**Ward delivery robot: product brief**

**Who and why**
- For firms that equip and service hospitals. Nurses lose time carrying medicine and small items to bedsides.
- A small self-driving robot takes them there, talks with the patient and offers the goods. It should feel like a friendly character.
- 2,000 a year.

**Carrying**
- 2 kg of medicine, cups and packs, offered 600 to 800 mm above the floor on at least 200 x 160 mm.
- Packs up to 10 mm thick travel closed in.

**Moving**
- 0.5 m/s, ramps of 1:12, door strips of 8 mm in both directions.
- With its load closed in, it turns on the spot inside a 600 mm circle. Height up to 1,100 mm, mass up to 28 kg.

**Meeting people**
- Runs our ward app (10.1 inch touch screen, 1280 x 800), readable standing or seated.
- Looks toward the person, waves, covers its screen on the way, and can project a picture.
- Cleans the air near the bed.

**Power**
- 4 hours at an average of 50 W; full again in 8 hours.
- Our dock has two contacts, 121 and 139 mm above the floor, and gives 14.6 V at 3 A. A 5.5 x 2.1 mm plug is the second way to charge.

**Safety and care**
- Notices obstacles all round, and stops before stairs.
- A stop that works without software; releasing it restarts nothing. Risk assessment to ISO 13482.
- Whatever closes on the goods presses a finger with 30 N at most.
- Indoors, 10 to 35 °C, wiped daily with disinfectant. Consumables change without tools.

**Cost**
- Works cost up to €1,900, with tooling spread over 10,000 robots.

# The design

## What a ward route asks of the drive

I size the drive at the limit: 28 kg plus 2 kg of goods. A 1:12 ramp takes 30 × 9.81 / 12 = 25 N, rolling about 6 N, and a start at 0.5 m/s² another 15 N. On 190 mm tyres that 46 N is 2.2 N m a wheel while starting and 1.5 N m on a steady climb. Each 36 mm planetary gearmotor is rated 2 N m with a 5 N m peak, and 50 rpm gives 0.5 m/s.

## Turning inside 600 mm

Driven wheels at the back, with casters in front, would turn the robot about its rear. A body 500 mm deep would then sweep a circle of nearly a metre. So the axle lies under the middle, 424 mm between tyre centres, with one 50 mm twin-wheel caster 160 mm ahead and one behind. The body is an egg of revolution, 482 mm across the belly. The wheel covers reach furthest, under 272 mm from the centre.

Wheels and casters in one rigid base would leave the driven wheels hanging over a hollow. Sprung casters would let the nose dip as goods are offered. I spring the drives instead. Each hangs on a bent steel arm, pivoted 82 mm ahead of the axle and 77 mm up. Its spring gives 1.6 N/mm × 18 mm = 29 N at a lever of 138 mm, so 29 × 138 / 82 = 49 N at the tyre; with the drive's own weight the tyre bears about 64 N. The wheel drops 7 mm and rises 2 mm.

The pivot ahead makes the push load the tyre. At a friction of 0.4 it bears 64 / (1 − 0.4 × 77/82) = 102 N, so two tyres push 82 N forward. In reverse the sign flips and only 37 N remain. I accept that for backing on level floors, since the robot mostly drives forward.

## Offering 2 kg without tipping

A fixed shelf would stand out all the time and spoil the turning circle. A tray slides out 210 mm instead, with its floor at 685 mm. Two ball slides carry it. The left one guides; the right one floats about 0.5 mm each way, so that sheet and moulding needn't match exactly. Fully out, 76 mm of runner stays in the rail.

The load sits 320 mm ahead of the axle, 172 mm beyond the front caster's contact: 20 N × 0.172 m = 3.4 N m. At 21 kg the springs leave 206 − 128 = 78 N on the casters, which holds 78 × 0.148 = 11.5 N m. The 20 Ah battery lies behind the axle to help.

A pinion and acetal rack move the tray with 20 N. The current limit stops it at 25 N.

## A face that looks, waves and shuts

The screen leans back 34.6°. From its centre at about 865 mm, its line of sight reaches 1.55 m height at 1 m distance.

The head turns 90° each way on a 140 mm ball turntable, whose bore passes the cables. A 150-tooth ring on an 18-tooth pinion turns the rated 1.4 N m into 0.17 N m at the motor. A clear polycarbonate visor, part of a ball about its own pivot, slides back inside the dome. Its 0.25 kg at 0.12 m needs 0.3 N m, and the drive gives 1 N m. Tray, head and visor each have the same type of 25 mm gearmotor and brass pinion, which saves cost.

Each flipper weighs about 0.1 kg and needs less than 0.1 N m. A standard metal-geared servo gives 0.5 N m, and a hand can push it back.

The projector looks out at the back of the head, under a flap lifted by hand.

## Skin and skeleton for 2,000 a year

Load-bearing shells would have to come apart for every repair. So a skeleton carries everything: a 2.66 mm steel base plate, four 12.7 mm square aluminium posts, two steel decks and an aluminium top deck. All sheet is laser-cut and, where needed, bent; at this volume press dies wouldn't pay.

Apart from the aluminium speaker grille, the skin is injection-moulded ABS, with polycarbonate where light passes. Thermoformed covers need cheaper tools, but every robot would then need glued bosses and trimmed openings. Over 10,000 robots moulding wins, because seats, laps and bosses come with the part.

The egg splits into front and rear. A left-right split would run through tray slot, belly panel and rear door. Here most of the seam disappears behind side pockets and wheel covers. Sensor ports that slant to the mould's draw, and the front stop button's hole and seat, are drilled in a jig, which avoids slides.

## Seeing, and stopping without software

A lidar would take a large bite of the cost aim. Fourteen ultrasonic sensors look round the body instead, three infrared rangers watch low in front, and four drop sensors, two at each end, look at the floor about 130 mm ahead of the leading caster. Braking with 37 N, 30 kg stops from 0.5 m/s in 0.25 / (2 × 1.24) = 101 mm, which leaves 29 mm, or 0.06 s, to notice the edge. Down a 1:12 ramp only 12 N of that are left, so the robot must slow to 0.3 m/s there. Both margins are too thin above a stair: the drop sensors must look further ahead, how far to be worked out from their delay and the grip on wet floors.

Two stop buttons sit in one relay loop, and either opens it. One is at the back, 589 mm up. From the front it alone would be some 460 mm away, behind the body, so the second sits 45° to the right of the nose, 604 mm up. The motor supply drops and relays short the wheel motors, whatever the controller does. Releasing it starts nothing; a reset button behind the rear door must be pressed.

## Power, air and wiring

50 W for 4 hours is 200 Wh, and 3 A for 8 hours is 24 Ah at most. A 12.8 V, 20 Ah LiFePO4 pack holds 256 Wh and lies between the two.

Air enters at the back, passes a pleated filter and a 120 mm fan, and leaves through louvres in both side pockets. The trunk of cables climbs through grommets in the two steel decks. The rear shell's leads have 300 mm of slack and end in two keyed plugs.

## Building and servicing

Sensors, casters and drives go on the base plate first, then posts, battery and decks, the finished head, side pockets and wheel covers. The front shell is screwed on through the open back. Then come the purifier, the rear shell, and the skirt, which clamps both shells. Filter and door go on last. Two press latches open the door to filter, main switch and reset. Reaching the front shell's screws means taking off the skirt, the rear shell and the purifier.

## Verdict on the brief

- **2 kg, offering height and area:** height and area met; 685 mm, and a rectangle of 200 x 183 mm fits between the curved skin and the tray's curved front. The 2 kg use 3.4 of the 11.5 N m against tipping, but what the slides bear with 76 mm left in the rail has to be asked of their maker and tested.
- **10 mm packs closed in:** met; 11 mm free, and 10.4 mm if the tray stands higher by all its play in the slot. Taller goods ride with the tray out, sweep a 434 mm radius and can hide the sonar above, so the tray's front needs a range sensor of its own.
- **600 mm circle, 1,100 mm height:** met; under 545 mm with the tray in and the flippers down, and 1,000 mm.
- **28 kg:** met on paper; the budget is 21 kg, and the pieces may add up to nearly 24, which leaves 4 kg for what is still to be drawn.
- **0.5 m/s:** met on the level, with 59 rpm motors where 50 rpm are needed; 0.3 m/s down a 1:12 ramp.
- **1:12 ramp:** missed for standing still; torque suffices, and driving is to be tested, because a hard start uphill nearly lifts the nose, and backing uphill has 37 N of grip for the 31 N of a steady climb, so it must start gently. There is no holding brake, so a stopped robot creeps; each drive needs one that closes without current, and its place has to be worked out, as only 28 mm lies between the two motors.
- **8 mm strips:** forward to be tested, and with a run-up, because a tyre that starts against a square edge needs a friction of 0.44, not 0.4; backward missed. Will the wards accept a robot that turns round and takes every strip nose first?
- **4 hours:** met; 5.1 hours at 50 W from a new pack, which is due for replacement at 200 / 256 = 78% of its capacity.
- **8 hours' charging:** to be tested; 6.7 hours at a full 3 A, but the diode in the charging line and the robot's own draw lengthen that.
- **Dock and plug:** met; contacts at 121 and 139 mm, and a 5.5 x 2.1 socket.
- **Screen, gaze, wave, cover, projector:** met; readability from a chair to be tested.
- **Talking:** two loudspeakers and four microphones are in; speech in a noisy ward to be tested.
- **Finding its way:** not shown; whether encoders, gyro and the head's camera can do it without a lidar has to be worked out.
- **Air cleaning:** to be tested.
- **Obstacles and stairs:** missed, and what the sensors do see is still to be tested. The drop sensors look too short a way ahead, and nothing watches in front of a tray that is out: its sensor needs a lead that follows 210 mm of travel, which has to be worked out. There is no bumper behind the sensors; a contact strip round the body and across the tray's front must open the stop loop, at the price of a reset after each knock. It can't give by the 101 mm that stopping takes, so the force on a leg or a hand has to be measured.
- **Stop and restart:** provided by the relay circuit, to be tested; one button is at the back and one within reach from the front.
- **ISO 13482:** missed as long as a hand on the tray can tip the robot, a stopped one creeps, and stairs and contact lack their remedies; the risk assessment is still to be made.
- **30 N on a finger:** to be tested; the current limit holds the push to 25 N, but the moving tray and gears add a short peak.
- **10 to 35 °C and disinfectant:** to be tested, the polycarbonate panes first.
- **Consumables without tools:** met; the 226 x 158 mm filter is held by its foam edge and comes out through the door's 232 x 184 mm opening.
- **€1,900:** not costed; parts, assembly and tooling must be priced before release. One type of gearmotor for three axes, sheet without dies, moulded covers and sonars instead of a lidar serve it.

One weakness stays: about 11.5 / 0.286 = 40 N on the empty tray's front edge lifts the rear caster, and with 2 kg on the tray (11.5 − 3.4) / 0.286 = 28 N is enough. The tray is no support for a patient, so it must fold down under a leaning hand at less than those 28 N; that it still holds 2 kg of goods has to be tested.

## Tipping, creeping and stairs: still to be drawn

The model that follows doesn't yet have the folding tray, the holding brakes, the contact strips, the range sensor on the tray's front or the drop sensors' longer look. They all hold up its release, and so do the 8 mm door strips until the wards have agreed to nose first.

design.py (build123d, millimetres) builds the pieces and their assembly, and ends with product, the parts list, where each made piece names the folder of its shop programs. Its other words: bodies: what moves as one, the first standing still; joins: how the copies of a body hold; joints: a tree, each at 0 in the pose drawn; stops: copies that meet at the end of a range; couples: gears, screws, belts and cables; rolls: how it runs on the floor; springs: their two ends; cables: drawn only; order: each copy with the way it comes from, and how far; show: about six seconds of the product at work; along: threaded on before the wire is fixed; carries: the load of its use; yearly: how many are made in a year; spec: the ratings, loads, sizes and flows of such a product; drives: what moves each axis; tools: tool points with their payload. Part 1 of 5:

FILE: design.py
"""Ward delivery robot: an egg-shaped body on two driven wheels, with a sliding tray, two flippers and a turning head."""

import math
from functools import cache

from build123d import *


# The robot faces -x. A cover is drawn facing -y and turned to its side: u runs across it, z up, and d (depth) out from
# the robot's upright axis. An outline is a list of corners (u, z, radius), counter-clockwise as seen from outside.


def rect(half, low, high, r, u=0):
    return [(u - half, low, r), (u + half, low, r), (u + half, high, r), (u - half, high, r)]


def symmetric(*right):
    return [*right, *[(-u, z, r) for u, z, r in reversed(right)]]


def pairs(*right):
    return [(side * u, z) for u, z in right for side in (-1, 1)]


# ---- Body: one arc turned about the upright axis
BELLY_R, BELLY_Z, FLANK_R = 241, 368, 2070
SKIRT_TOP, NECK_Z, NECK_GAP, DOME_Z, HEIGHT = 48, 750, 1, 776, 1000
WALL, COVER, GAP, DRAFT = 3.2, 2.5, 0.4, 1
SEAT = COVER + 0.2  # depth of the rebate that takes a cover
CORNER_R, RIB_ROOT_R = COVER / 2, 0.6  # inside corners of mouldings: between walls, and at the root of a rib
SHUT_OFF = 4  # degrees by which an edge leans where the halves of a mould shut on each other
INSIDE, OUTSIDE = 60, 300  # depths between which a cut through a cover runs

# ---- Seam of the shells: half laps that take turns, so that neither edge can step in or out
LAP_IN, LAP_OUT, LAP_PLAY = -3.1, -1.65, 0.15
FRONT_LAPS, REAR_LAPS = [(718, 746, 13), (228, 248, 6)], [(693, 713, 6), (250, 270, 6)]  # low, high, reach
# Two ledges on each shell reach under the base plate, where the skirt's screws clamp them
LEDGE_U, LEDGE_D, LEDGE_TIP, LEDGE_SEAT, LEDGE_HALF, LEDGE_DEEP, LEDGE_T = 130, 118, 110, 141, 10.5, 10, 2

# ---- Screws for plastics, and the bosses and cups that take them
SMALL, MEDIUM, LARGE = 2.2, 2.9, 3.5
PILOT = {SMALL: 1.7, MEDIUM: 2.3, LARGE: 2.8}
CLEAR = {SMALL: 2.5, MEDIUM: 3.2, 3: 3.4, LARGE: 3.9, 4: 4.5, 5: 5.5}
BOSS_WALL, CUP_R, CUP_WALL = 1.8, 4.6, 2
CLINCH_HOLE, STANDOFF_HOLE = {3: 4.2, 4: 5.4, 5: 6.4}, {3: 4.2, 4: 7.1}  # self-clinching nuts and standoffs

# ---- Front
FRONT_RISE = 5
CHEST_FOOT, CHEST_TOP = symmetric((164, 614, 36), (158, 719, 34)), symmetric((152, 632, 25), (148, 711, 25))
SLOT_HALF, SLOT_LOW, SLOT_HIGH = 135.5, 669, 696
STEP, STEP_FLOOR, STEP_DEPTH = rect(120, 649, 682, 4), rect(118.2, 650, 680.5, 4), 18
BELLY_FOOT, BELLY_TOP = rect(193, 213, 586, 42), rect(186, 229, 572, 36)
TRIM_OUT = symmetric((182, 234, 33), (182, 568, 28), (126, 568, 15), (113, 476, 26))
TRIM_IN = symmetric((170, 246, 21), (170, 556, 17), (137, 556, 8), (124, 457, 32))
BELLY_FIELD, BELLY_OPENINGS = rect(144, 241, 448, 8), [rect(half, 247, 442, 8, u) for u, half in ((-108, 30), (0, 48), (108, 30))]
SPRUE_Z, SPRUE_HOLE = 494, 10  # the front shell's sprue is drilled out, under the grille
PANEL_SCREWS = pairs((156, 280), (156, 440), (153, 530))
BAR_FOOT, BAR_TOP, BAR_RISE = rect(163, 356, 437, 28), rect(156, 366, 428, 24), 6
BAR_DISH, BAR_FLOOR, BAR_SINK = rect(148, 372, 422, 24), rect(142, 378, 416, 18), 2.5
APRON_FOOT, APRON_FLOOR, APRON_SINK = symmetric((140, 215, 8), (116, 337, 30)), symmetric((128, 225, 6), (107, 326, 20)), 3
GRILLE_FOOT, GRILLE_TOP, GRILLE_RISE = symmetric((106, 482, 20), (118, 566, 18)), symmetric((102.5, 486, 16), (113.5, 562, 14)), 4
GRILLE, GRILLE_LEVEL = symmetric((102, 487, 15), (112, 561, 13)), FRONT_RISE + GRILLE_RISE
GRILLE_T, GRILLE_Z, GRILLE_PITCH = 1.9, 524, 7.8  # stiff enough to be tumbled
GRILLE_ROWS = [(5, 3, 2), (4.5, 3, 2), (4, 2), (3,), (2,)]  # from the middle row outward: the size of its holes, and of those that fade out at its ends
GRILLE_COLUMNS = (24, 24, 24, 24, 22)
SPEAKER_U, SPEAKER_D, SPEAKER_PITCH, SPEAKER_FRAME, SPEAKER_MOUTH = 50, 213, 60, 74, 62
SPEAKER_SCREWS = [(s * SPEAKER_U + a * SPEAKER_PITCH / 2, GRILLE_Z + b * SPEAKER_PITCH / 2) for s in (-1, 1) for a in (-1, 1) for b in (-1, 1)]
WINDOW = rect(171, 84, 131, 12)
RANGER_Z, RANGER_D, RANGER_ANGLES, RANGER_PITCH = 107, 202, (-18, 0, 18), 37  # rangers fan out behind the window, 2 clear of the shell
RANGER, RANGER_LENS, RANGER_SOCKET = (29.5, 13, 13.5), (8.4, 6.3), (10, 12.4, 3.9)  # Sharp GP2Y0A case
RANGER_EYES = [(-6.5, 10), (11.5, 5)]  # middle and half width of the openings for receiver and emitter: the bar between them stops the pane's reflection
# Drop sensors look down through window and dock panel, at the floor 130 ahead of the leading caster
DROP_D, DROP_KNEE, DROP_ARM, DROP_ANGLE, DROP_TILT = 194, 121, 12, 33, 45
DROP_OPENINGS = [rect(13, 106, 124, 3, u) for u in (-120, 120)]
SONAR_HOLE, SHOULDER_Z, WAIST_Z, BAR_PITCH, POCKET_SONAR_U = 17, 733, 397, 126, 78  # 16 mm cans in sleeves
WAIST_D, WAIST_YAW, CAN_RIM = 225.8, 12, 1.25  # the dish's flank at the waist sonars, and the rim that seats every can
MIC_HOLE, MIC_U, MIC_Z = 13, 97, 605
STOP_U, STOP_Z, STOP_SINK, STOP_FACE = -160, 604, 0.8, 28.6  # the front stop button, on a spot face in the round skin

# ---- Back
BACK_RISE = 6
BACK_FOOT, BACK_TOP = rect(175, 211, 695, 36), rect(166, 228, 681, 25)
STRIP, STRIP_Z, STRIP_SCREWS = rect(125, 627, 675, 23.5), 651, [(-104, 651), (34, 651)]
STRIP_OPENINGS = [rect(59, 633, 669, 6, -35), rect(34, 633, 669, 12, 80)]
REAR_CAMERA, REAR_CAMERA_U, STRIP_SONAR_U, VENT_U, VENT_PITCH, VENT_HOLE = rect(36, 631, 671, 7, -10), -10, -77, 48, 6, 3
REAR_CAMERA_D = 223.5
BUTTON_Z, BUTTON_WELL, BUTTON_D, BUTTON_HOLE = 589, 39, 228, 22.3  # 22 mm panel button
DOOR_HALF, DOOR_LOW, DOOR_HIGH = 140, 356, 566
DOOR, DOOR_OPENING = rect(DOOR_HALF, DOOR_LOW, DOOR_HIGH, 14), rect(116, 366, 550, 6)
DOOR_BEVEL, DOOR_FIELD = 1, rect(DOOR_HALF - 7, DOOR_LOW + 7, DOOR_HIGH - 7, 8)
CATCH_U, CATCH_HALF, CATCH_D, CATCH_T, BARB = 72, 19, 206, 1.6, 0.8
LATCH_HALF, LATCH_HIGH, LATCH_D, LATCH_BEND, LATCH_LIP, LATCH_PROUD = 18, 9.4, 212, 197, 3, 2
LATCH_FRONT, LATCH_TAPER = 234, 3  # behind this depth a latch's sides lean in
DOOR_SCREWS = pairs((129, 382), (129, 540))
INLET_Z, INLET_HIGH, INLET_PITCH, INLET_WIDE, INLET_SLOTS = 308, 76, 8.7, 4.5, 29
DOCK, DOCK_OPENING, DOCK_SCREWS = symmetric((140, 101, 2), (140, 159, 26)), rect(62, 108, 152, 6), pairs((80, 128))
CONTACT_Z, JACK_U, JACK_Z, JACK_D = (121, 139), 46, 130, 218

# ---- Sides
DISH_FOOT, DISH_FLOOR, DISH_SINK = rect(90, 272, 690, 48), rect(66, 298, 664, 32), 3
POCKET = symmetric((65, 299, 32), (65, 660, 20), (41, 660, 3), (41, 680, 10))
SEAM_LEAN = 13  # so far from the seam, the shells' edges lean above and below the pocket
POCKET_FLANGE = rect(71, 274, 686, 26)
NICHE, NICHE_FLOOR, NICHE_SINK, FLIPPER_WINDOW = rect(39.5, 484, 643.6, 9), rect(38.5, 486, 643.1, 8), 4, rect(35.5, 570, 642, 6)
LOUVRE_Z, LOUVRE_PITCH, LOUVRE_WIDE, LOUVRE_LONG, LOUVRES = 395, 8.8, 4.4, 96, 18
SHOULDER, SHOULDER_SCREWS, SHOULDER_SEAT = rect(32, 644, 672, 5), pairs((25.5, 665)), 211
POCKET_SCREWS = [(-10, 653, 200), (10, 653, 200), (0, 285, 215)]  # u, z, depth of the deck's tab
POD_R, POD_FACE_R, POD_BASE, POD_SHOULDER, POD_FACE, POD_LOW, POD_LIP = 112, 92, 184, 236, 257, 30, 17
POD_LEAN = 3  # of the pod's lower edge, where its mould shuts
POD_BLEND = [(131, -0.8), (120, 2), (114.5, 7), (110, 16)]  # radius, rise above the body
POD_EARS = pairs((75, 192))
RING_R, CAP_R, CAP_SEAT, CAP_SCREW_R = 73, 58.5, 248, 35
CAP_GAP, RING_GATE_R, GATE_GROOVE = 0.7, 66, (7, 0.6)  # room for the gate marks: round the cap, and in a groove under the ring
SKIRT_LOW, SKIRT_CROWN_R, SKIRT_SIDE = 15, 4400, 183
FLARE_R, FLARE_TIP, FLARE_BLEND, FLARE_KNEE, FLARE_SWEEP = 116, 228, 36, 206, 52  # the skirt runs out round each pod, before and behind the wheel

# ---- Frame of sheet and four posts
THIN, MEDIUM_SHEET, THICK, PLATE = 1.52, 1.9, 2.66, 3.42
BASE_Z, BASE_R, BASE_SIDE, SENSOR_NECK, SENSOR_HEAD = 63, 185, 174, 10, rect(23, -8, 8, 3)
FLOOR = BASE_Z + THICK
POST, POST_LONG, POST_X, DECK_HALF, POST_TAP, POST_DRILL = 12.7, 670, 100, 132, 13, 17
POST_Y = DECK_HALF + POST / 2
POSTS = pairs((POST_X, -POST_Y), (POST_X, POST_Y))
LOW_DECK, TRAY_DECK, TOP_DECK = 222, 666, FLOOR + POST_LONG + PLATE  # upper faces
DECK_BOLT_Z, PURIFIER_BOLT_Z = (207, 702), (300, 500)
SHELL_U, SHELL_Z, SHELL_D = 60, 634, 187  # the front shell's two screws in the tray deck's flange
SHELL_SCREWS = [(s * SHELL_U, SHELL_Z, SHELL_D) for s in (-1, 1)]
SKIRT_SCREWS = pairs((LEDGE_D, -LEDGE_U), (LEDGE_D, LEDGE_U))
BATTERY, BATTERY_X, PAD, PAD_R, STRAP_WIDE, STRAP_SCREW_Y = (90, 180, 120), 80, 3, 4, 50, 106  # behind the axle, against the tray and its load
TRUNK, WELL, TRUNK_D = (78, -92), (52, -42), 44  # where the harness passes the tray deck and the lower deck
BATTERY_LEADS = [(-8, 0), (-12, 7)]  # supply and thermistor, from the well's centre
GATE_OPENING, SPEAKER_LEAD, SPEAKER_LEAD_HOLE = (13, 7.5, 1.5), (0, -20), 10  # the leads' JST plugs pass through these
LOW_SOCKET, HIGH_SOCKET, SOCKET_THREAD = (145, -15), (100, 50), 16  # the rear shell's leads plug in here, from below
BOARDS = {"Motion board": ((-60, -62), (170, 110)), "Power board": ((45, 60), (120, 100)), "Sensor board": ((-95, 62), (110, 70))}  # centre, size
BOARD_T, BOARD_LIFT, BOARD_INSET = 1.6, 10, 5
BOARD_Z = LOW_DECK - THIN + BOARD_LIFT
PLUGS = {  # from the board's centre
    "Power board": {"battery": (30, -41), "thermistor": (44, -41), "dock": (53, 14), "socket": (53, 28), "stop": (-53, -10), "reset": (-53, 1), "front stop": (-53, 30), "switch": (30, 4),
                    "motion": (-33, -43), "sensors": (-53, 18), "head": (6, -43), "status": (6, 44)},
    "Motion board": {"supply": (52, 47), "status": (-78, 24), "left wheel": (78, -20), "right wheel": (78, 16), "tray": (-78, -14), "pan": (12, -48), "visor": (34, -48),
                     "left servo": (-24, 49), "right servo": (10, 49), "fan": (-38, -48), "tray in": (-51, -48), "tray out": (-64, -48), "pan home": (-25, -48), "head": (-10, -48),
                     "sensors": (-43, 49)},
    "Sensor board": {"supply": (32, 28), "motion": (15, -29), "head": (32, -29), "waist": (-34, 29), "shoulder": (-20, 29), "back": (-6, 29),
                     **{f"ranger {k + 1}": (-49, -11 * k) for k in range(3)}, **{f"drop {k + 1}": p for k, p in enumerate([(-49, 11), (8, 29), (-49, 22), (20, 29)])},
                     **{f"speaker {k + 1}": (-36 + 10 * k, -29) for k in range(2)}, **{f"microphone {k + 1}": (-14 + 10 * k, -29) for k in range(2)}},
}

# ---- Wheels and casters
WHEEL_R, WHEEL_WIDE, TRACK, RIM_R = 95, 46, 424, 89
AXLE_Z, AXLE_D, AXLE_FLAT, AXLE_COLLAR = WHEEL_R, 12, 5, 15.875
CASTER_X, CASTER_TRAIL, CASTER_R, CASTER_WELL = 160, 12, 25, 47
# Both casters are rigid: their top plates are screwed to a channel that runs under the base plate from one to the other
CASTER_PLATE, CASTER_PLATE_T, CASTER_PITCH, CASTER_RACE, CASTER_TOP = 42, 2, 32, 3, BASE_Z - THICK
SPINE_HALF, SPINE_DEEP, SPINE_WINDOW = 47, 20, rect(105, -27, 27, 12)
# Each drive hangs on a trailing arm, which a spring presses down. The wheel drops 7 at a sill or the foot of a ramp, and rises 2 to a buffer
# that keeps the body from swaying. The pivot lies ahead of the wheel, so that its own push presses it harder on the floor
DRIVE_IN, DRIVE_OUT, DRIVE_TOP, ARM_WEB, ARM_TAIL, ARM_DROOP, ARM_BUMP = 126, 180, 125, -44, 70, 5, 1.55
ARM_FLOAT = 0.4  # between each bush and the pivot bracket: more than the two bent widths scatter
ARM_MID, ARM_HALF = (DRIVE_IN + DRIVE_OUT) / 2, (DRIVE_OUT - DRIVE_IN) / 2
PIVOT_X, PIVOT_Z, PIVOT_HALF, PIVOT_EAR, PIVOT_SCREW_PITCH, PIN_D = -82, 77, 10, 9, 18, 6
BUSH_D, BUSH_LONG, BUSH_FLANGE = 8, 2.6, 1
SPRING_X, SPRING_LONG, SPRING_FREE, SPRING_OUT, SPRING_WIRE, SPRING_COILS, SPRING_POST_D = 56, 30, 48, 24, 1.8, 6, 9.525
BUMPER, BUFFER_BORE, BUFFER, SPRING_SLOT = (12.7, 3.5), 9.2, (18, 26), (16.5, 11.5)
# Drive module
COUPLING_D, COUPLING_AT, COUPLING_LONG, COUPLING_HUB, MOTOR_FLAT = 30, 135, 33, 10, 3  # Oldham coupling
MOTOR_PCD, MOTOR_PILOT, MOTOR_SHAFT = 28, 22, 8  # face of a 36 mm planetary gearmotor
BEARING_OUT, BEARING_WIDE, BEARING_AT, BEARING_FIT = 28, 8, 184, 0.01  # 6001
AXLE_SEAT, HOUSING_SEAT = AXLE_D + BEARING_FIT, BEARING_OUT - BEARING_FIT
HOUSING_D, HOUSING_FLANGE, HOUSING_PCD, HOUSING_START, HOUSING_END, HOUSING_LIP, FLANGE_T = 36, 56, 46, 177.5, 203.5, 24, 5
CIRCLIP_GROOVE, CIRCLIP_WIDE = 29.4, 1.3  # DIN 472, 28 mm
HUB_AT, HUB_END, COLLAR_AT, AXLE_STUB = BEARING_AT + 2 * BEARING_WIDE, 222, COUPLING_AT + COUPLING_LONG + 1, 7.98
AXLE_START = COLLAR_AT - 1 - COUPLING_HUB

# ---- Purifier
PLENUM_D, FILTER_D, FAN_D, FILTER_Z, FILTER = 176, 146, 122, 468, (224, 156, 30)
PLENUM_LOW, PLENUM_HIGH, FAN_PITCH, FAN_HOLE = 258, 553.5, 105, 114  # 120 mm fan
GUARD_GAP, GUARD_BAR, GUARD_RINGS, GUARD_WIRE = 7, 2.5, 4, 1.6
PLENUM_HALF, PLENUM_GAP, FILTER_SQUEEZE = 164, 0.8, 1.2
MAIN_SWITCH, SWITCH_HOLE = (60, 377), (19.2, 12.9)  # the battery's isolator, in view under the filter when the door is off
RESET, RESET_THREAD = (25, 377), 12  # the button beside it that restarts the drives after a stop

# ---- Gears, all module 1, and the 25 mm gearmotor that turns each pinion
PINION_TEETH, PAN_TEETH, SECTOR_TEETH, GEAR_WIDE, BACKLASH = 18, 150, 108, 8, 0.16
MESH_PLAY = 0.2  # added to each centre distance, for the scatter of sheet and mouldings
SPIGOT_D, SPIGOT_BORE, SPIGOT_LONG = 14, 11, 2  # on the visor's ear: it centres the sector
GEARMOTOR_PITCH, GEARMOTOR_BOSS, GEARMOTOR_SHAFT, GEARMOTOR_FLAT = 17, 7, 4, 1.5
PINION_LIFTS, PINION_LONG, PINION_HUB, PINION_HUB_LONG, PINION_GRUB = (2.7, 4, 2.7), 10, 10, 4.2, 2.5  # tray, head, visor

# ---- Tray
TRAVEL, TRAY_BACK, TRAY_HALF, TRAY_FLOOR = 210, -50, 120, 685
TRAY_LOW, TRAY_HIGH = SLOT_LOW + 0.8, SLOT_HIGH - 0.6
SLIDE_Z, SLIDE_HIGH, SLIDE_THICK, SLIDE_BACK, SLIDE_FRONT = 679.5, 17, 10, -125, 163
# The left slide is fixed and guides; the right one floats on shoulder screws by its side space, each way
SIDE_SPACE, FLOAT_D, FLOAT_LONG = DECK_HALF - THIN - SLIDE_THICK - TRAY_HALF, 4, 2.5
SLIDE_FIXED_HOLES, SLIDE_TRAY_HOLES, RUNNER_PILOT = (-70, 60, 140), (0, 70, 140), 7.8
TRAY_PINION, RACK_TOP, RACK_FLANGE, RACK_TEETH = (12, 168), 677, 2, 77
RACK_SCREWS = [(TRAY_PINION[0] - PINION_TEETH / 2 - 9, d) for d in (-35, 70, 175)]
FLAG_U, FLAG_D, GATE_PITCH = 60, -35, 19  # flag and slotted light gates that mark the ends

# ---- Flippers
FLIPPER_D, FLIPPER_Z, FLIPPER_LEAN, FLIPPER_LIFT = 195.5, 592, 7.5, 85
BLADE_AT, BLADE_OUT, BLADE_IN, BLADE_WALL, WELD_STEP = 32, 11, 5, 2, 1
BLADE_CROWN = [(0, 0), (0.6, 0.35), (2.3, 0.66), (5.5, 0.89), (10, 1)]  # inset from the edge, share of the height
BLADE_HALF, BLADE_TOP, BLADE_WAIST, BLADE_TIP, TIP_R = 34, 35, -12, -181, 18
CREASE_WIDE, CREASE_DEEP = 1.2, 0.4
LUG_HALF, LUG_R, SLEEVE_D, PIN_FLAT = 14, 5.8, 10, 1.8
CHEEK_IN, BRACKET_D, BRACKET_SCREW_Z, SERVO_STANDOFF = 15.3, 209, (514, 538), 25
SERVO_HOLES = [(a, b) for a in (13.75, -34.25) for b in (-5, 5)]  # standard 40 x 20 servo, from its shaft
SPLINE_D, HORN_D, HORN_T, HORN_PCD = 5.9, 20, 2.5, 14  # disc horn for a 25-tooth spline
PIN_NECK, PIN_NECK_AT, PIN_HEAD, PIN_HEAD_AT, PIN_HEAD_END, PIN_TIP = 8, 18.1, 22, 22, 24.8, -19
PIN_RECESS, PIN_RECESS_DEEP = 6, 2.6  # room for the head of the horn's centre screw

# ---- Head
DOME = [(201.5, 766), (189, 822), (177, 858), (166.5, 886), (152, 913), (122, 950), (86, 977), (48, 993.5), (0, HEIGHT)]
VISOR_X, VISOR_Z, VISOR_R, VISOR_OPEN = -16, 816, 165, 85
VISOR_RIM, CROWN_FLAT, RING_LAND = 144, 0.7, 1.2  # flats for the gates of visor, dome and neck ring
FACE_TILT, FACE_N, SHELF_Z = 34.6, 84, 797  # the face is a plane FACE_N in front of the visor's centre
BRIM_X, BRIM_R, BRIM_T, NUB_X, NUB_HALF, NUB_HIGH = -48, 141, 2, -186, 7.5, 3  # the visor's brim shuts on a nub
VISOR_FOOT = SHELF_Z + NUB_HIGH
EAR_OUT, EAR_HALF, SECTOR_SCREWS, VISOR_PINION_ANGLE = 146, 16, [(-8, 27), (8, 27)], 200
BEZEL_N, BEZEL_R, SCREEN, SCREEN_VIEW, SCREEN_V = 78, 139, (229.5, 149.1, 5.8), (219, 137.6), 6  # 10.1 inch panel, lit over 217 x 135.6
SCREEN_PAD, SCREEN_PAD_U, SCREEN_ROOM, SCREEN_PLAY = (24, 110, 1), 86, 6.5, 0.5  # foam strips press it on to the bezel
BEZEL_SCREWS = pairs((60, -73), (60, 85))
SENSOR_Z, SENSOR_D = 788, 172
TURNTABLE, TURNTABLE_BORE, TURNTABLE_HIGH, TURNTABLE_PCD = 140, 89, 9.5, (102, 128)
HEAD_Z = TOP_DECK + TURNTABLE_HIGH + COVER  # underside of the head plate
HEAD_RIB, HEAD_RIB_T, HEAD_RIB_ANGLES = 13, 1.6, (0, 30, 45, 70, 110, 135, 150, 180, 210, 225, 250, 290, 315, 330)
HEAD_FLOOR = HEAD_Z + COVER + HEAD_RIB + MEDIUM_SHEET
NECK_BORE = 70  # in the top deck
GEAR_GATE, GATE_RELIEF = (0, TURNTABLE / 2), 5  # a hole in the head plate clears the ring gear's gate mark
HEAD_BORE, LED_R, DOME_SCREW_R, DOME_SCREW_ANGLES, PAN_FLAG_R, PAN_STOP_R, PAN = 84, 178, 189, (30, 90, 142, 218, 270, 330), 112, 140, 90
CHEEK_OUT, LEG_U, FOOT_SCREWS, UPRIGHT_X = 142.4, 105, [(x, s * 117) for x in (-22, -4) for s in (-1, 1)], 96
COMPUTER_HOLES = pairs((54, -36), (54, 36))
PROJECTOR_Z, COOLER_Z, PROJECTOR_PITCH = 796, 824, 40  # the lens looks out under the open visor's rim
FLAP, FLAP_OPENING, FLAP_TILT, FLAP_OPEN = rect(46.2, 782.8, 879, 11), rect(47, 782, 881, 12), 15, 90
FLAP_D, FLAP_Z = 161, 864  # its hinge, so far out and up that its upper edge swings clear of the open visor
TAB_V, TAB, TAB_ROOT, TAB_TIP = -72, (67, 20), 6.5, 71.5  # in the flap's frame
FLAP_CHEEK, FLAP_LIP, HINGE_Z, HINGE_SCREW_U = 40, 194.9, 844, 57

FRONT, REAR = Rot(0, 0, -90), Rot(0, 0, 90)
SIDES = [Rot(0, 0, 0), Rot(0, 0, 180)]  # left, right
FACE = Pos(VISOR_X, 0, VISOR_Z) * FRONT * Rot(90 - FACE_TILT, 0, 0)
FLAP_FRAME = Pos(0, -FLAP_D, FLAP_Z) * Rot(90 - FLAP_TILT, 0, 0)
FLIPPER_FRAME = Pos(0, -FLIPPER_D, FLIPPER_Z) * Rot(90 - FLIPPER_LEAN, 0, 0)


# ---------------------------------------------------------------- Shapes that many pieces share


def tan(degrees):
    return math.tan(math.radians(degrees))


def polar(r, degrees):
    return r * math.cos(math.radians(degrees)), r * math.sin(math.radians(degrees))


def radius(z, off=0):
    """The body's radius at height z, off outside its skin."""
    return BELLY_R - FLANK_R + math.sqrt((FLANK_R + off) ** 2 - (z - BELLY_Z) ** 2)


def depth(u, z, off=0):
    return math.sqrt(radius(z, off) ** 2 - u * u)


def facing(d):
    """The sketch plane at depth d, with u and z as its axes."""
    return Plane.XZ.offset(d)


def outward(u, z, d):
    return Pos(u, -d, z) * Rot(90, 0, 0)


def inward(u, z, d):
    return Pos(u, -d, z) * Rot(-90, 0, 0)


def aimed(point, way):
    """At point, with z along way."""
    return Plane(origin=point, z_dir=way).location


def on_skin(u, z, off=0):
    """On the skin, and square to it."""
    tilt = math.degrees(math.asin((z - BELLY_Z) / (FLANK_R + off)))
    return Rot(0, 0, math.degrees(math.asin(u / radius(z, off)))) * outward(0, z, radius(z, off)) * Rot(-tilt, 0, 0)


def runs(corners, grow=0):
    """An outline as rows of points, an arc and a straight in turn."""
    arcs = []
    for before, (u, z, r), after in zip([corners[-1], *corners], corners, [*corners[1:], corners[0]]):
        point = Vector(u, z)
        come, go = (point - Vector(before[:2])).normalized(), (Vector(after[:2]) - point).normalized()
        turn = math.degrees(math.atan2(come.cross(go).Z, come.dot(go)))
        side, left = math.copysign(1, turn), Vector(-come.Y, come.X)
        r = max(r + side * grow, 0.5)
        point += (come * tan(turn / 2) - left) * grow
        centre = point - come * r * tan(abs(turn) / 2) + left * r * side
        arcs.append([centre - (left * r * side).rotate(Axis.Z, turn * k / 8) for k in range(9)])
    return [row for a, b in zip(arcs, [*arcs[1:], arcs[0]]) for row in (a, [a[-1] + (b[0] - a[-1]) * (k / 8) for k in range(9)])]


def outline(corners, grow=0):
    """The face inside an outline, grown all round."""
    rows = runs(corners, grow)
    arcs = [Edge.make_three_point_arc(row[0], row[4], row[8]) for row in rows[::2]]
    return Face(Wire([e for arc, row in zip(arcs, rows[1::2]) for e in (arc, Edge.make_line(row[0], row[8]))]))


def prism(corners, grow=0, start=INSIDE, end=OUTSIDE):
    return Solid.extrude(facing(start) * outline(corners, grow), (0, start - end, 0))


def cone(place, r, length, draft=DRAFT):
    """Radius r at place, widening along its z."""
    return Solid.make_cone(r, r + length * tan(draft), length, Plane(place)) if draft else Solid.make_cylinder(r, length, Plane(place))


def block(x, y, z):
    """A box between two values of each coordinate."""
    return Solid.make_box(*(abs(b - a) for a, b in (x, y, z)), Plane(origin=(min(x), min(y), min(z))))


def boss(place, screw, length=70):
    return cone(place, PILOT[screw] / 2 + BOSS_WALL, length, 0.6)


def pilot(place, screw, length):
    """A boss's hole: straight where the screw grips, and tapered beyond."""
    grip = min(length, 3.4 * screw)
    hole = cone(place * Pos(0, 0, -1), PILOT[screw] / 2, grip + 1, 0)
    return hole + cone(place * Pos(0, 0, grip), PILOT[screw] / 2, length - grip, -0.6) if length > grip + 0.5 else hole


def bore(place, d, length=20):
    """A through hole, to both sides of place."""
    return cone(place * Pos(0, 0, -length / 2), d / 2, length, 0)


def cup(place, inset=0, r=CUP_R, length=90):
    """A screw well whose floor lies at place; inset 1 gives its outside, 0 its inside."""
    return cone(place * Pos(0, 0, -CUP_WALL * inset), r + CUP_WALL * inset, length)


@cache
def egg(off=0):
    """The solid body, off larger all round."""
    low, high = -60, 820
    with BuildPart() as body:
        with BuildSketch(Plane.YZ):
            with BuildLine():
                flank = ThreePointArc([(radius(z, off), z) for z in (low, BELLY_Z, high)])
                Polyline(flank @ 1, (0, high), (0, low), flank @ 0)
            make_face()
        revolve(axis=Axis.Z)
    return body.part.solid()


def draped(levels):
    """The solid whose flanks pass through outlines, each laid on the body at its own offset."""
    def wire(rows, place):
        return Wire([Edge.make_spline([place(p) for p in row], parameters=[k / (len(row) - 1) for k in range(len(row))]) for row in rows])

    first, last = (INSIDE, OUTSIDE) if levels[-1][1] > levels[0][1] else (OUTSIDE, INSIDE)
    wires = [wire(rows, lambda p: Vector(p.X, -depth(p.X, p.Y, off), p.Y)) for rows, off in levels]
    ends = [wire(levels[k][0], lambda p: Vector(p.X, -d, p.Y)) for k, d in ((0, first), (-1, last))]
    return Solid.make_loft([ends[0], *wires, ends[1]], ruled=True)


def relief(foot, top, base, rise, grow=0):
    """A raised panel to add to the skin at offset base, or with a negative rise a dish to take from it."""
    a, b = runs(foot, grow), runs(top, grow)
    flanks = draped([([[p + (q - p) * f for p, q in zip(*rows)] for rows in zip(a, b)], base + rise * f) for f in (-0.15, 1.15)])
    return flanks & egg(base + rise) if rise > 0 else flanks - egg(base + rise)


def rebate(corners, level, off):
    """The seat for a cover whose outside lies at level; off is how far inside the wall it is taken."""
    return prism(corners, GAP - off) - egg(level - SEAT + off)


def seat_depth(u, z, level, deep):
    """Depth of the floor of a cup that stands deep behind a rebate."""
    return round(depth(abs(u) + CUP_R, z, level - SEAT) - deep)


def flatted(d, flat):
    """A round with a flat toward +y, flat away from the centre."""
    half = math.sqrt(d * d / 4 - flat * flat)
    return Face(Wire([Edge.make_three_point_arc((-half, flat), (0, -d / 2), (half, flat)), Edge.make_line((half, flat), (-half, flat))]))


def rib_section(t, high, r=RIB_ROOT_R, draft=0.6):
    """A rib that stands on y = 0, t thick at its rounded root."""
    half = [(t / 2 + r + 0.2, -0.5), (t / 2 + r + 0.2, 0), (t / 2, 0), (t / 2 - high * tan(draft), high)]
    face = Face(Wire.make_polygon([(s * x, y) for s in (1, -1) for x, y in half[::s]]))
    return face.fillet_2d(r, [v for v in face.vertices() if math.hypot(abs(v.X) - t / 2, v.Y) < 0.01])


def edges_at(shape, axis, level):
    """The edges that lie in the plane at this level along the axis."""
    return shape.edges().filter_by(lambda e: all(abs((e @ k).dot(axis.direction) - level) < 0.01 for k in (0, 0.4, 1)))


def toothed(teeth):
    """An involute gear of module 1 with a tooth on +x."""
    # Each flank is the arc through three points of its involute
    base = teeth / 2 * math.cos(math.radians(20))
    root, tip = teeth / 2 - 1.25, teeth / 2 + 1

    def half_width(r):
        angle = math.acos(min(base / r, 1))
        return math.degrees((math.pi - BACKLASH) / 2 / teeth + tan(20) - math.radians(20) - math.tan(angle) + angle)

    radii = [max(root, base), (max(root, base) + tip) / 2, tip]
    edges = []
    for k in range(teeth):
        at, step = 360 * k / teeth, 360 / teeth
        up, down = ([polar(r, at + side * half_width(r)) for r in radii] for side in (-1, 1))
        gap = [polar(root, at + half_width(root)), polar(root, at + step - half_width(root))]
        gap = [down[0], *gap, polar(base, at + step - half_width(base))] if root < base else gap
        edges += [Edge.make_three_point_arc(*up), Edge.make_line(up[-1], down[-1]), Edge.make_three_point_arc(*down[::-1])]
        edges += [Edge.make_line(a, b) for a, b in zip(gap, gap[1:])]
    return Face(Wire(edges))


def elbow(start, end, flat, leg, t):
    """A square bend of inner radius t on the outer corner from start to end; flat and leg point along its two sheets."""
    start, flat, leg = Vector(start), Vector(flat), Vector(leg)
    centre = start + (flat + leg) * 2 * t
    arcs = [Edge.make_three_point_arc(centre - leg * r, centre - (flat + leg).normalized() * r, centre - flat * r) for r in (t, 2 * t)]
    section = Wire([*arcs, *[Edge.make_line(arcs[0] @ k, arcs[1] @ k) for k in (0, 1)]])
    return Solid.extrude(Face(section), Vector(end) - start)


def leaf(points, r=4):
    """A flange's face: square at its first and last corner, where it leaves the bend, and rounded at the others."""
    face = Face(Wire.make_polygon([*points, points[0]]))
    face = face if face.normal_at().Z > 0 else -face
    return face.fillet_2d(r, [v for v in face.vertices() if all((Vector(v) - Vector(p)).length > 0.01 for p in (points[0], points[-1]))])


def tab(start, end, flat, leg, high, t):
    """A bend with a plain flange, high from the outer corner."""
    along = Vector(end) - Vector(start)
    plane = Plane(origin=start, x_dir=along, z_dir=along.cross(Vector(leg)))
    face = plane * leaf([(0, 2 * t), (0, high), (along.length, high), (along.length, 2 * t)], 3)
    return [elbow(start, end, flat, leg, t), Solid.extrude(face, Vector(flat) * t)]


# ---------------------------------------------------------------- Body covers
# A cover's form is the solid under its outside; with a negative off, the solid under a layer that far inside its wall.

TO_SIDES = [Rot(0, 0, 90), Rot(0, 0, -90)]


@cache
def body_form(off):
    """The egg with the dishes round the pockets and the blends round the wheel pods."""
    def ring(r):
        return [[Vector(polar(r, 45 + 90 * k + 90 * i / 12)) + Vector(0, AXLE_Z) for i in range(13)] for k in range(4)]

    with BuildPart() as form:
        add(egg(off))
        with Locations(*TO_SIDES):
            add(relief(DISH_FOOT, DISH_FLOOR, off, -DISH_SINK), mode=Mode.SUBTRACT)
            add(draped([(ring(r + off * rise / 16), rise + off * (1 - rise / 32)) for r, rise in POD_BLEND]))
    return form.part


@cache
def side_openings():
    """What both shells leave free along their seam: pocket and wheel pod."""
    with BuildPart() as opening:
        add(prism(POCKET, GAP))
        with BuildSketch(facing(INSIDE)):
            for z, way in ((POCKET[0][1] - GAP, -1), (POCKET[3][1] + GAP, 1)):
                Polygon(*[(u * way, z + h * way) for u, h in ((-SEAM_LEAN, 0), (0, -1), (SEAM_LEAN, 0), (0, SEAM_LEAN * tan(SHUT_OFF)))], align=None)
        extrude(amount=OUTSIDE - INSIDE)
    return [turn * cut for turn in TO_SIDES for cut in (opening.part.solid(), cone(outward(0, AXLE_Z, 150), POD_R + 1.4, 150, 0))]


def lap(side, low, high, reach, play=0):
    """A lip on the inner half of a shell's edge, which reaches across the seam; with play, the room for it."""
    def section(y):
        less = (y + 1) * tan(0.6) - play
        inner, outer = LAP_IN + less - 20 * play, LAP_OUT - less
        return Wire.make_polygon([(side * radius(z, off), y, z) for z, off in ((low + less, inner), (low + less, outer), (high - less, outer), (high - less, inner))])

    return Solid.make_loft([section(-1), section(reach + 2 * play)], ruled=True)


def lips(laps):
    return [lap(side, *sizes) for sizes in laps for side in (-1, 1)]


def lap_rebates(laps):
    """For the other shell's lips."""
    return [Rot(0, 0, 180) * lap(side, *sizes, LAP_PLAY) for sizes in laps for side in (-1, 1)]


def ledge(u):
    """A channel, open downward. Its web is flat where it is clamped, and drafted from there to the wall."""
    def section(d):
        legs, web = (d - LEDGE_TIP) * tan(0.6), max(d - LEDGE_SEAT, 0) * tan(0.6)
        out, inner, low = LEDGE_HALF - 0.4 + legs, LEDGE_HALF - LEDGE_T - legs, BASE_Z - LEDGE_DEEP - legs
        half = [(out, BASE_Z + web), (out, low), (inner, low), (inner, BASE_Z - LEDGE_T - web)]
        return Wire.make_polygon([(u + s * x, -d, z) for s in (1, -1) for x, z in half[::s]])

    return Solid.make_loft([section(d) for d in (LEDGE_TIP, LEDGE_SEAT, LEDGE_SEAT + 50)], ruled=True)


def shell_half():
    return block((-OUTSIDE, OUTSIDE), (-OUTSIDE, -GAP / 2), (SKIRT_TOP, NECK_Z - GAP))


SHOULDER_PORTS = [on_skin(polar(radius(SHOULDER_Z), 90 - a)[0], SHOULDER_Z) for a in (-45, 0, 45)]
WAIST_PORTS = [turn * outward(s * POCKET_SONAR_U, WAIST_Z, WAIST_D) * Rot(0, s * WAIST_YAW, 0) for s, turn in zip((1, -1), TO_SIDES[::-1])]
SEAM_PORTS = [turn * on_skin(0, SHOULDER_Z) for turn in TO_SIDES]  # whole in the front shell, through its lips
LEDGES = [ledge(u) for u in (-LEDGE_U, LEDGE_U)]
LEDGE_DRILLING = [(Pos(u, -LEDGE_D, BASE_Z - LEDGE_T) * Rot(180, 0, 0), CLEAR[4]) for u in (-LEDGE_U, LEDGE_U)]
BAR_PORTS = [on_skin(u, WAIST_Z, FRONT_RISE + BAR_RISE - BAR_SINK) for u in (-BAR_PITCH, 0, BAR_PITCH)]
MIC_PORTS = [on_skin(u, MIC_Z) for u in (-MIC_U, MIC_U)]
FRONT_DRILLING = [(p, SONAR_HOLE) for p in SHOULDER_PORTS + WAIST_PORTS + SEAM_PORTS] + [(p, MIC_HOLE) for p in MIC_PORTS] + LEDGE_DRILLING
FRONT_DRILLING += [(on_skin(0, SPRUE_Z, GRILLE_LEVEL - SEAT), SPRUE_HOLE)]
FRONT_STOP = on_skin(STOP_U, STOP_Z, -STOP_SINK)
FRONT_STOP_PAD = cone(FRONT_STOP * Pos(0, 0, -WALL), 15.5, 3, 50)  # a flat for its nut; the flank leans more than the 45 degrees to the draw
FRONT_DRILLING += [(FRONT_STOP, BUTTON_HOLE), (FRONT_STOP * Pos(0, 0, 10), STOP_FACE)]
REAR_DRILLING = [(p, SONAR_HOLE) for p in SHOULDER_PORTS] + LEDGE_DRILLING
STRIP_PORT = on_skin(STRIP_SONAR_U, STRIP_Z, BACK_RISE)
PANEL_SEATS = [outward(u, z, seat_depth(u, z, FRONT_RISE, 5)) for u, z in PANEL_SCREWS]
STRIP_SEATS = [outward(u, z, seat_depth(u, z, BACK_RISE, 8)) for u, z in STRIP_SCREWS]
DOCK_SEATS = [outward(u, z, seat_depth(u, z, 0, 7)) for u, z in DOCK_SCREWS]
DOOR_SEATS = [outward(u, z, PLENUM_D + CUP_WALL) for u, z in DOOR_SCREWS]
RANGER_OPENINGS = [rect(half, RANGER_Z - 9, RANGER_Z + 9, 3, polar(radius(RANGER_Z, -SEAT - WALL / 2), a)[1] + u) for a in RANGER_ANGLES for u, half in RANGER_EYES]
CAMERA_SEAT = outward(REAR_CAMERA_U, STRIP_Z, REAR_CAMERA_D)


def pilot_to_wall(u, z, d, screw, inner):
    """A boss's hole from depth d, cored down to the wall whose inside lies at offset inner."""
    return pilot(outward(u, z, d), screw, min(depth(abs(u) + 1, z, inner) - d, 11 * PILOT[screw]))


def step_form(off):
    """The step under the tray, rounded where its floor meets its flanks."""
    step = relief(STEP, STEP_FLOOR, FRONT_RISE + off, -STEP_DEPTH, -off).solid()
    return step.fillet((WALL - off) / 2, step.faces().filter_by(GeomType.REVOLUTION)[0].edges())


def front_form(off):
    with BuildPart() as form:
        add(body_form(off))
        add(relief(CHEST_FOOT, CHEST_TOP, off, FRONT_RISE, off / 6))
        add(step_form(off), mode=Mode.SUBTRACT)
        if off == -WALL:
            chest = form.faces().sort_by_distance((0, -radius(SLOT_HIGH, FRONT_RISE + off), SLOT_HIGH))[0]
            fillet(chest.inner_wires()[0].edges(), WALL / 2)
        add(relief(BELLY_FOOT, BELLY_TOP, off, FRONT_RISE, off / 6))
        add(relief(GRILLE_FOOT, GRILLE_TOP, FRONT_RISE + off, GRILLE_RISE, off * 0.4))
        # The grille's pad is rounded at its foot, and inside under its top
        belly, pad = [form.faces().sort_by_distance((0, -radius(z, level + off), z))[0] for z, level in ((BELLY_Z, FRONT_RISE), (GRILLE_Z, GRILLE_LEVEL))]
        if off == 0:
            fillet(belly.inner_wires()[0].edges(), WALL / 2)
        if off == -WALL:
            fillet(pad.edges(), WALL / 2)
        add([rebate(TRIM_OUT, FRONT_RISE, off), rebate(WINDOW, 0, off)], mode=Mode.SUBTRACT)
        add(rebate(BELLY_FIELD, FRONT_RISE - APRON_SINK, off), mode=Mode.SUBTRACT)
        add([cup(seat, -off / WALL) for seat in PANEL_SEATS], mode=Mode.SUBTRACT)
    return form.part


def make_front_shell(drilled=True):
    """The slanted sensor ports, the stop button's seat and the ledges' holes are drilled after moulding."""
    bosses = [(*s, LARGE, -WALL) for s in SHELL_SCREWS] + [(u, z, SPEAKER_D, MEDIUM, GRILLE_LEVEL - WALL) for u, z in SPEAKER_SCREWS]
    with BuildPart() as shell:
        add(front_form(0))
        add(front_form(-WALL).cut(*[boss(outward(u, z, d), screw) for u, z, d, screw, _ in bosses], *LEDGES, FRONT_STOP_PAD), mode=Mode.SUBTRACT)
        add(shell_half(), mode=Mode.INTERSECT)
        add(side_openings() + lap_rebates(REAR_LAPS), mode=Mode.SUBTRACT)
        add(lips(FRONT_LAPS))
        with BuildSketch(facing(INSIDE)):
            add([outline(o) for o in (rect(SLOT_HALF, SLOT_LOW, SLOT_HIGH, 1), *BELLY_OPENINGS, *RANGER_OPENINGS, *DROP_OPENINGS)])
            with Locations(*pairs((SPEAKER_U, GRILLE_Z))):
                Circle(SPEAKER_MOUTH / 2)
            with Locations(*PANEL_SCREWS):
                Circle(CLEAR[MEDIUM] / 2)
        extrude(amount=OUTSIDE, mode=Mode.SUBTRACT)
        add([pilot_to_wall(*b) for b in bosses], mode=Mode.SUBTRACT)
        if drilled:
            add([bore(*hole) for hole in FRONT_DRILLING], mode=Mode.SUBTRACT)
    return shell.part


def rear_form(off):
    with BuildPart() as form:
        add(body_form(off))
        add(relief(BACK_FOOT, BACK_TOP, off, BACK_RISE, off / 6))
        with BuildSketch(facing(INSIDE), mode=Mode.PRIVATE) as door:
            add(outline(DOOR, GAP - off))
            add([outline(rect(CATCH_HALF, DOOR_HIGH - 10, DOOR_HIGH + 10, 5, u), GAP - off) for u in (-CATCH_U, CATCH_U)])
        add(Solid.extrude(door.sketch.face(), (0, -OUTSIDE, 0)) - egg(BACK_RISE - SEAT + off), mode=Mode.SUBTRACT)
        add([rebate(STRIP, BACK_RISE, off), rebate(DOCK, 0, off)], mode=Mode.SUBTRACT)
        add([cup(seat, -off / WALL) for seat in STRIP_SEATS + DOCK_SEATS + DOOR_SEATS], mode=Mode.SUBTRACT)
        add(cup(outward(0, BUTTON_Z, BUTTON_D), -off / WALL, BUTTON_WELL / 2), mode=Mode.SUBTRACT)
    return form.part


def blade_rib(u, half, z, way, d, t, length=45):
    """A rib along the depth, from d outward, t thick at d on the side of z that way points to."""
    lean = length * tan(0.6)
    corners = [(-d, z), (-d, z + way * t), (-d - length, z + way * (t + lean)), (-d - length, z - way * lean)]
    return Solid.extrude(Face(Wire.make_polygon([(u - half, y, h) for y, h in corners])), (2 * half, 0, 0))


def seam_notches():
    """The rear shell's half of the ports in the seam."""
    return [bore(p, SONAR_HOLE + 4 * LAP_PLAY) for p in SEAM_PORTS]


def make_rear_shell(drilled=True):
    strikes = [blade_rib(u, half, z + way * GAP, way, d, 1.6, 30) for u in (-CATCH_U, CATCH_U)
               for half, z, way, d in ((12, DOOR_LOW, -1, CATCH_D), (LATCH_HALF, DOOR_HIGH, 1, LATCH_D))]
    with BuildPart() as shell:
        add(rear_form(0))
        add(rear_form(-WALL).cut(*strikes, *LEDGES), mode=Mode.SUBTRACT)
        add(shell_half(), mode=Mode.INTERSECT)
        add(side_openings() + lap_rebates(FRONT_LAPS) + seam_notches(), mode=Mode.SUBTRACT)
        add(lips(REAR_LAPS))
        with BuildSketch(facing(INSIDE)):
            add([outline(o) for o in (DOOR_OPENING, DOCK_OPENING, *STRIP_OPENINGS, *DROP_OPENINGS)])
            with Locations(*pairs((CATCH_U, DOOR_LOW))):
                Rectangle(22, 4.4, align=(Align.CENTER, Align.MIN))
            with Locations(*pairs((CATCH_U, DOOR_HIGH))):
                Rectangle(2 * LATCH_HALF + 1.6, LATCH_HIGH + 1.4, align=(Align.CENTER, Align.MAX))
            with Locations((0, INLET_Z)), GridLocations(INLET_PITCH, 0, INLET_SLOTS, 1):
                SlotOverall(INLET_HIGH, INLET_WIDE, rotation=90)
            with Locations((0, BUTTON_Z)):
                Circle(BUTTON_HOLE / 2)
            with Locations(*STRIP_SCREWS, *DOCK_SCREWS):
                Circle(CLEAR[MEDIUM] / 2)
            with Locations(*DOOR_SCREWS):
                Circle(CLEAR[LARGE] / 2)
        extrude(amount=OUTSIDE, mode=Mode.SUBTRACT)
        if drilled:
            add([bore(*hole) for hole in REAR_DRILLING], mode=Mode.SUBTRACT)
    return shell.part


def cover_pilots(seats, level):
    return [pilot_to_wall(s.position.X, s.position.Z, -s.position.Y, MEDIUM, level - COVER) for s in seats]


def panel_form(off):
    level = FRONT_RISE + off
    with BuildPart() as form:
        add(egg(level))
        add(relief(BAR_FOOT, BAR_TOP, level, BAR_RISE, off / 4))
        add(relief(BAR_DISH, BAR_FLOOR, level + BAR_RISE, -BAR_SINK), mode=Mode.SUBTRACT)
        add(relief(APRON_FOOT, APRON_FLOOR, level, -APRON_SINK), mode=Mode.SUBTRACT)
    return form.part


def make_belly_panel(drilled=True):
    with BuildPart() as panel:
        add(panel_form(0))
        add(panel_form(-COVER).cut(*[boss(seat, MEDIUM) for seat in PANEL_SEATS]), mode=Mode.SUBTRACT)
        add(prism(TRIM_IN, -GAP / 2), mode=Mode.INTERSECT)
        add(cover_pilots(PANEL_SEATS, FRONT_RISE) + [bore(p, SONAR_HOLE) for p in BAR_PORTS if drilled], mode=Mode.SUBTRACT)
    return panel.part


def make_trim_band():
    with BuildPart() as band:
        with BuildSketch(facing(INSIDE)):
            add(outline(TRIM_OUT))
            add(outline(TRIM_IN), mode=Mode.SUBTRACT)
        extrude(amount=OUTSIDE)
        add(egg(FRONT_RISE + 0.3), mode=Mode.INTERSECT)
        add(egg(FRONT_RISE - SEAT + 0.1), mode=Mode.SUBTRACT)
    return band.part


GRILLE_R = round(radius(GRILLE_Z, GRILLE_LEVEL))
GRILLE_PLACE = Pos(0, -radius(GRILLE_Z, GRILLE_LEVEL + 0.25), GRILLE_Z) * Rot(-math.degrees(math.asin((GRILLE_Z - BELLY_Z) / FLANK_R)), 0, 0) * Pos(0, GRILLE_R, 0)

def grille_holes():
    """Arc length from the middle, height and diameter of each hole."""
    pattern = []
    for row in range(1 - len(GRILLE_ROWS), len(GRILLE_ROWS)):
        d, *ends = GRILLE_ROWS[abs(row)]
        sizes = [*ends[::-1], *[d] * GRILLE_COLUMNS[abs(row)], *ends]
        pattern += [((k - (len(sizes) - 1) / 2) * GRILLE_PITCH, row * GRILLE_PITCH, size) for k, size in enumerate(sizes)]
    return pattern


def make_speaker_grille():
    with BuildPart() as seat:
        Cylinder(GRILLE_R, 100)
        add(Pos(0, 0, -GRILLE_Z) * prism(GRILLE), mode=Mode.INTERSECT)
    with BuildPart() as grille:
        thicken(seat.faces().sort_by(Axis.Y)[0], GRILLE_T)
        add([bore(Rot(0, 0, math.degrees(s / GRILLE_R)) * outward(0, z, GRILLE_R), d, 6) for s, z, d in grille_holes()], mode=Mode.SUBTRACT)
    return grille.part


def make_low_window():
    with BuildPart() as window:
        with BuildSketch(facing(INSIDE)):
            add(outline(WINDOW))
        extrude(amount=OUTSIDE)
        add(egg(0), mode=Mode.INTERSECT)
        add(egg(-SEAT + 0.1), mode=Mode.SUBTRACT)
    return window.part


def strip_form(off):
    """The strip, with the sunk field of the docking camera and the flat seat for its rim."""
    form = egg(BACK_RISE + off) - cup(CAMERA_SEAT, -off / COVER, SONAR_HOLE / 2 + CAN_RIM + GAP)
    return form - (prism(REAR_CAMERA) - egg(BACK_RISE - 0.6)) if off == 0 else form


def make_rear_strip(drilled=True):
    rows = [(VENT_U + VENT_PITCH * (i + k % 2 / 2), STRIP_Z + (k - 3) * VENT_PITCH * 0.85) for k in range(7) for i in range(12)]
    with BuildPart() as strip:
        add(strip_form(0))
        add(strip_form(-COVER).cut(*[boss(seat, MEDIUM) for seat in STRIP_SEATS]), mode=Mode.SUBTRACT)
        add(prism(STRIP), mode=Mode.INTERSECT)
        with BuildSketch(facing(INSIDE)):
            with Locations(*[(u, z) for u, z in rows if math.hypot(max(u - 100, 0), z - STRIP_Z) < 17]):
                Circle(VENT_HOLE / 2)
            with Locations((REAR_CAMERA_U, STRIP_Z)):
                Circle(SONAR_HOLE / 2)
        extrude(amount=OUTSIDE, mode=Mode.SUBTRACT)
        add(cover_pilots(STRIP_SEATS, BACK_RISE) + [bore(STRIP_PORT, SONAR_HOLE)] * drilled, mode=Mode.SUBTRACT)
    return strip.part


CONTACT_SEATS = [outward(0, z, round(depth(0, z)) - 1) for z in CONTACT_Z]
JACK_SEAT = outward(JACK_U, JACK_Z, JACK_D)


def dock_form(off):
    wells = [cup(seat, -off / COVER, 3.8) for seat in CONTACT_SEATS] + [cup(JACK_SEAT, -off / COVER, 6.5)]
    return egg(off).cut(*wells)


def make_dock_panel():
    with BuildPart() as panel:
        add(dock_form(0))
        add(dock_form(-COVER).cut(*[boss(seat, MEDIUM) for seat in DOCK_SEATS]), mode=Mode.SUBTRACT)
        add(prism(DOCK), mode=Mode.INTERSECT)
        add(cover_pilots(DOCK_SEATS, 0) + [bore(seat, 4.2) for seat in CONTACT_SEATS] + [bore(JACK_SEAT, 8.2)], mode=Mode.SUBTRACT)
    return panel.part


def across(u, half, corners):
    """A section through (d, z), drawn out to both sides of u."""
    return Solid.extrude(Face(Wire.make_polygon([(u - half, -d, z) for d, z in corners])), (2 * half, 0, 0))


def catch(u):
    """A sprung arm at the door's lower edge. Its barb hooks behind the shell's strike with a 45 degree ramp, and rolls out as the door tips open."""
    ramp, tip, root = CATCH_D - 0.1, CATCH_D - 6, depth(abs(u) - 10, DOOR_LOW, BACK_RISE)
    edge, crest = DOOR_LOW + 0.3, DOOR_LOW - GAP - BARB
    corners = [(root, edge), (ramp + GAP + 0.55, edge + 0.25), (ramp - BARB, crest), (ramp - BARB - 0.8, crest), (tip, edge + 0.5), (tip, edge + CATCH_T), (root, edge + CATCH_T + 0.4)]
    return across(u, 10, corners) & egg(BACK_RISE - DOOR_BEVEL - 0.3)


LATCH_TOP = DOOR_HIGH - 0.3
LATCH_Z, LATCH_R = LATCH_TOP - LATCH_HIGH / 2, radius(DOOR_HIGH, BACK_RISE + LATCH_PROUD)


def latch_form(u, off=0):
    """The solid inside a latch's hairpin spring, off outside its outer face."""
    r, mouth = LATCH_HIGH / 2 - 0.45 + off, LATCH_HIGH / 2 + off
    with BuildPart() as form:
        with BuildSketch(Plane.YZ.offset(u)):
            with BuildLine():
                bend = ThreePointArc((-LATCH_BEND, LATCH_Z - r), (r - LATCH_BEND, LATCH_Z), (-LATCH_BEND, LATCH_Z + r))
                Polyline(bend @ 1, (-LATCH_BEND - 43, LATCH_Z + mouth), (-LATCH_BEND - 43, LATCH_Z - mouth), bend @ 0)
            make_face()
        extrude(amount=LATCH_HALF, both=True)
        # It narrows toward its bend
        with BuildSketch(Plane.XY.offset(DOOR_LOW)):
            with Locations((u, -LATCH_FRONT)):
                Polygon(*[(s * (LATCH_HALF - y * tan(LATCH_TAPER)), y) for s, y in ((-1, -20), (1, -20), (1, 50), (-1, 50))], align=None)
        extrude(amount=HEIGHT, mode=Mode.INTERSECT)
    return form.part


def press_tab(u, off=0):
    """All under the face of a latch's tab, which is upright; with a negative off, under a layer that far inside it."""
    return prism(rect(LATCH_HALF, LATCH_TOP - CATCH_T + 0.1, DOOR_HIGH + LATCH_LIP, 1, u)) & cone(Pos(), LATCH_R + off, HEIGHT, 0)


def latch(u):
    """A hairpin spring at the door's upper edge. A finger presses its tab down by the barb's height, and draws the door off by the tab's lip."""
    face, crest, root = LATCH_D - 0.1, DOOR_HIGH + GAP + BARB, LATCH_TOP - 1
    front = egg(BACK_RISE - 1.2) + (egg(BACK_RISE) & prism(rect(CATCH_HALF, LATCH_Z, LATCH_TOP + 2, 1, u)))
    spring = (latch_form(u) - latch_form(u, -CATCH_T)) & front
    barb = across(u, LATCH_HALF - 2, [(face, root), (face, crest), (face - 0.8, crest), (face - 6, root)])
    return spring.fuse(barb, press_tab(u) - press_tab(u, -COVER))


def make_rear_door():
    with BuildPart() as door:
        with BuildSketch(facing(INSIDE)):
            add(outline(DOOR))
            with Locations(*pairs((CATCH_U, LATCH_Z - LATCH_HIGH / 2 + 1.2))):
                Rectangle(2 * CATCH_HALF, 2 * LATCH_HIGH, align=(Align.CENTER, Align.MIN), mode=Mode.SUBTRACT)
        extrude(amount=OUTSIDE)
        add(relief(DOOR, DOOR_FIELD, BACK_RISE - DOOR_BEVEL, DOOR_BEVEL, 1), mode=Mode.INTERSECT)
        add(egg(BACK_RISE - COVER) + relief(DOOR, DOOR_FIELD, BACK_RISE - COVER, DOOR_BEVEL / 2, -3), mode=Mode.SUBTRACT)
        add([hook(u) for hook in (catch, latch) for u in (-CATCH_U, CATCH_U)])
    return door.part


POCKET_SEATS = [outward(u, z, d + CUP_WALL) for u, z, d in POCKET_SCREWS]
SHOULDER_SEATS = [outward(u, z, SHOULDER_SEAT) for u, z in SHOULDER_SCREWS]


def pocket_form(off):
    face = -DISH_SINK + off
    with BuildPart() as form:
        add(egg(face - WALL - 0.3))
        add(prism(POCKET, off) & egg(face))
        add(relief(NICHE, NICHE_FLOOR, face, -NICHE_SINK, -off), mode=Mode.SUBTRACT)
        add([cup(seat, -off / COVER) for seat in POCKET_SEATS + SHOULDER_SEATS], mode=Mode.SUBTRACT)
    return form.part


def make_side_pocket():
    bosses = [boss(outward(0, z, BRACKET_D), MEDIUM) for z in BRACKET_SCREW_Z] + [boss(seat * Pos(0, 0, -6), SMALL, 5) for seat in SHOULDER_SEATS]
    bosses += [blade_rib(0, 12, z - 0.7, 1, BRACKET_D, 1.4) for z in BRACKET_SCREW_Z]  # they take a knock on the flipper
    with BuildPart() as pocket:
        add(pocket_form(0))
        add(pocket_form(-COVER).cut(*bosses), mode=Mode.SUBTRACT)
        add(prism(POCKET_FLANGE), mode=Mode.INTERSECT)
        with BuildSketch(facing(INSIDE)):
            with Locations(*pairs((POCKET_SONAR_U, WAIST_Z))):
                Circle(12)
            add(outline(FLIPPER_WINDOW))
            with Locations((0, LOUVRE_Z)), GridLocations(0, LOUVRE_PITCH, 1, LOUVRES):
                SlotOverall(LOUVRE_LONG, LOUVRE_WIDE)
            with Locations(*[s[:2] for s in POCKET_SCREWS]):
                Circle(CLEAR[4] / 2)
            with Locations(*SHOULDER_SCREWS):
                Circle(PILOT[SMALL] / 2)
        extrude(amount=OUTSIDE, mode=Mode.SUBTRACT)
        add([pilot_to_wall(0, z, BRACKET_D, MEDIUM, -DISH_SINK - NICHE_SINK - COVER) for z in BRACKET_SCREW_Z], mode=Mode.SUBTRACT)
    return pocket.part


def shoulder_form(off):
    """off runs from 0 to -1.8 through the plate."""
    return egg(-DISH_SINK + 2 + off).cut(*[cup(seat * Pos(0, 0, CUP_WALL), -off / 1.8, 2.3) for seat in SHOULDER_SEATS])


def make_shoulder_plate():
    with BuildPart() as plate:
        with BuildSketch(facing(INSIDE)):
            add(outline(SHOULDER))
            with Locations(*SHOULDER_SCREWS):
                Circle(CLEAR[SMALL] / 2, mode=Mode.SUBTRACT)
        extrude(amount=OUTSIDE)
        add(shoulder_form(0), mode=Mode.INTERSECT)
        add(shoulder_form(-1.8), mode=Mode.SUBTRACT)
    return plate.part


# The pod, its ring and its cap are drawn about the wheel's axis: z is the depth and y points up.
RING_SEAT = POD_FACE - COVER
CAP_SCREWS = [polar(CAP_SCREW_R, a) for a in (90, 210, 330)]
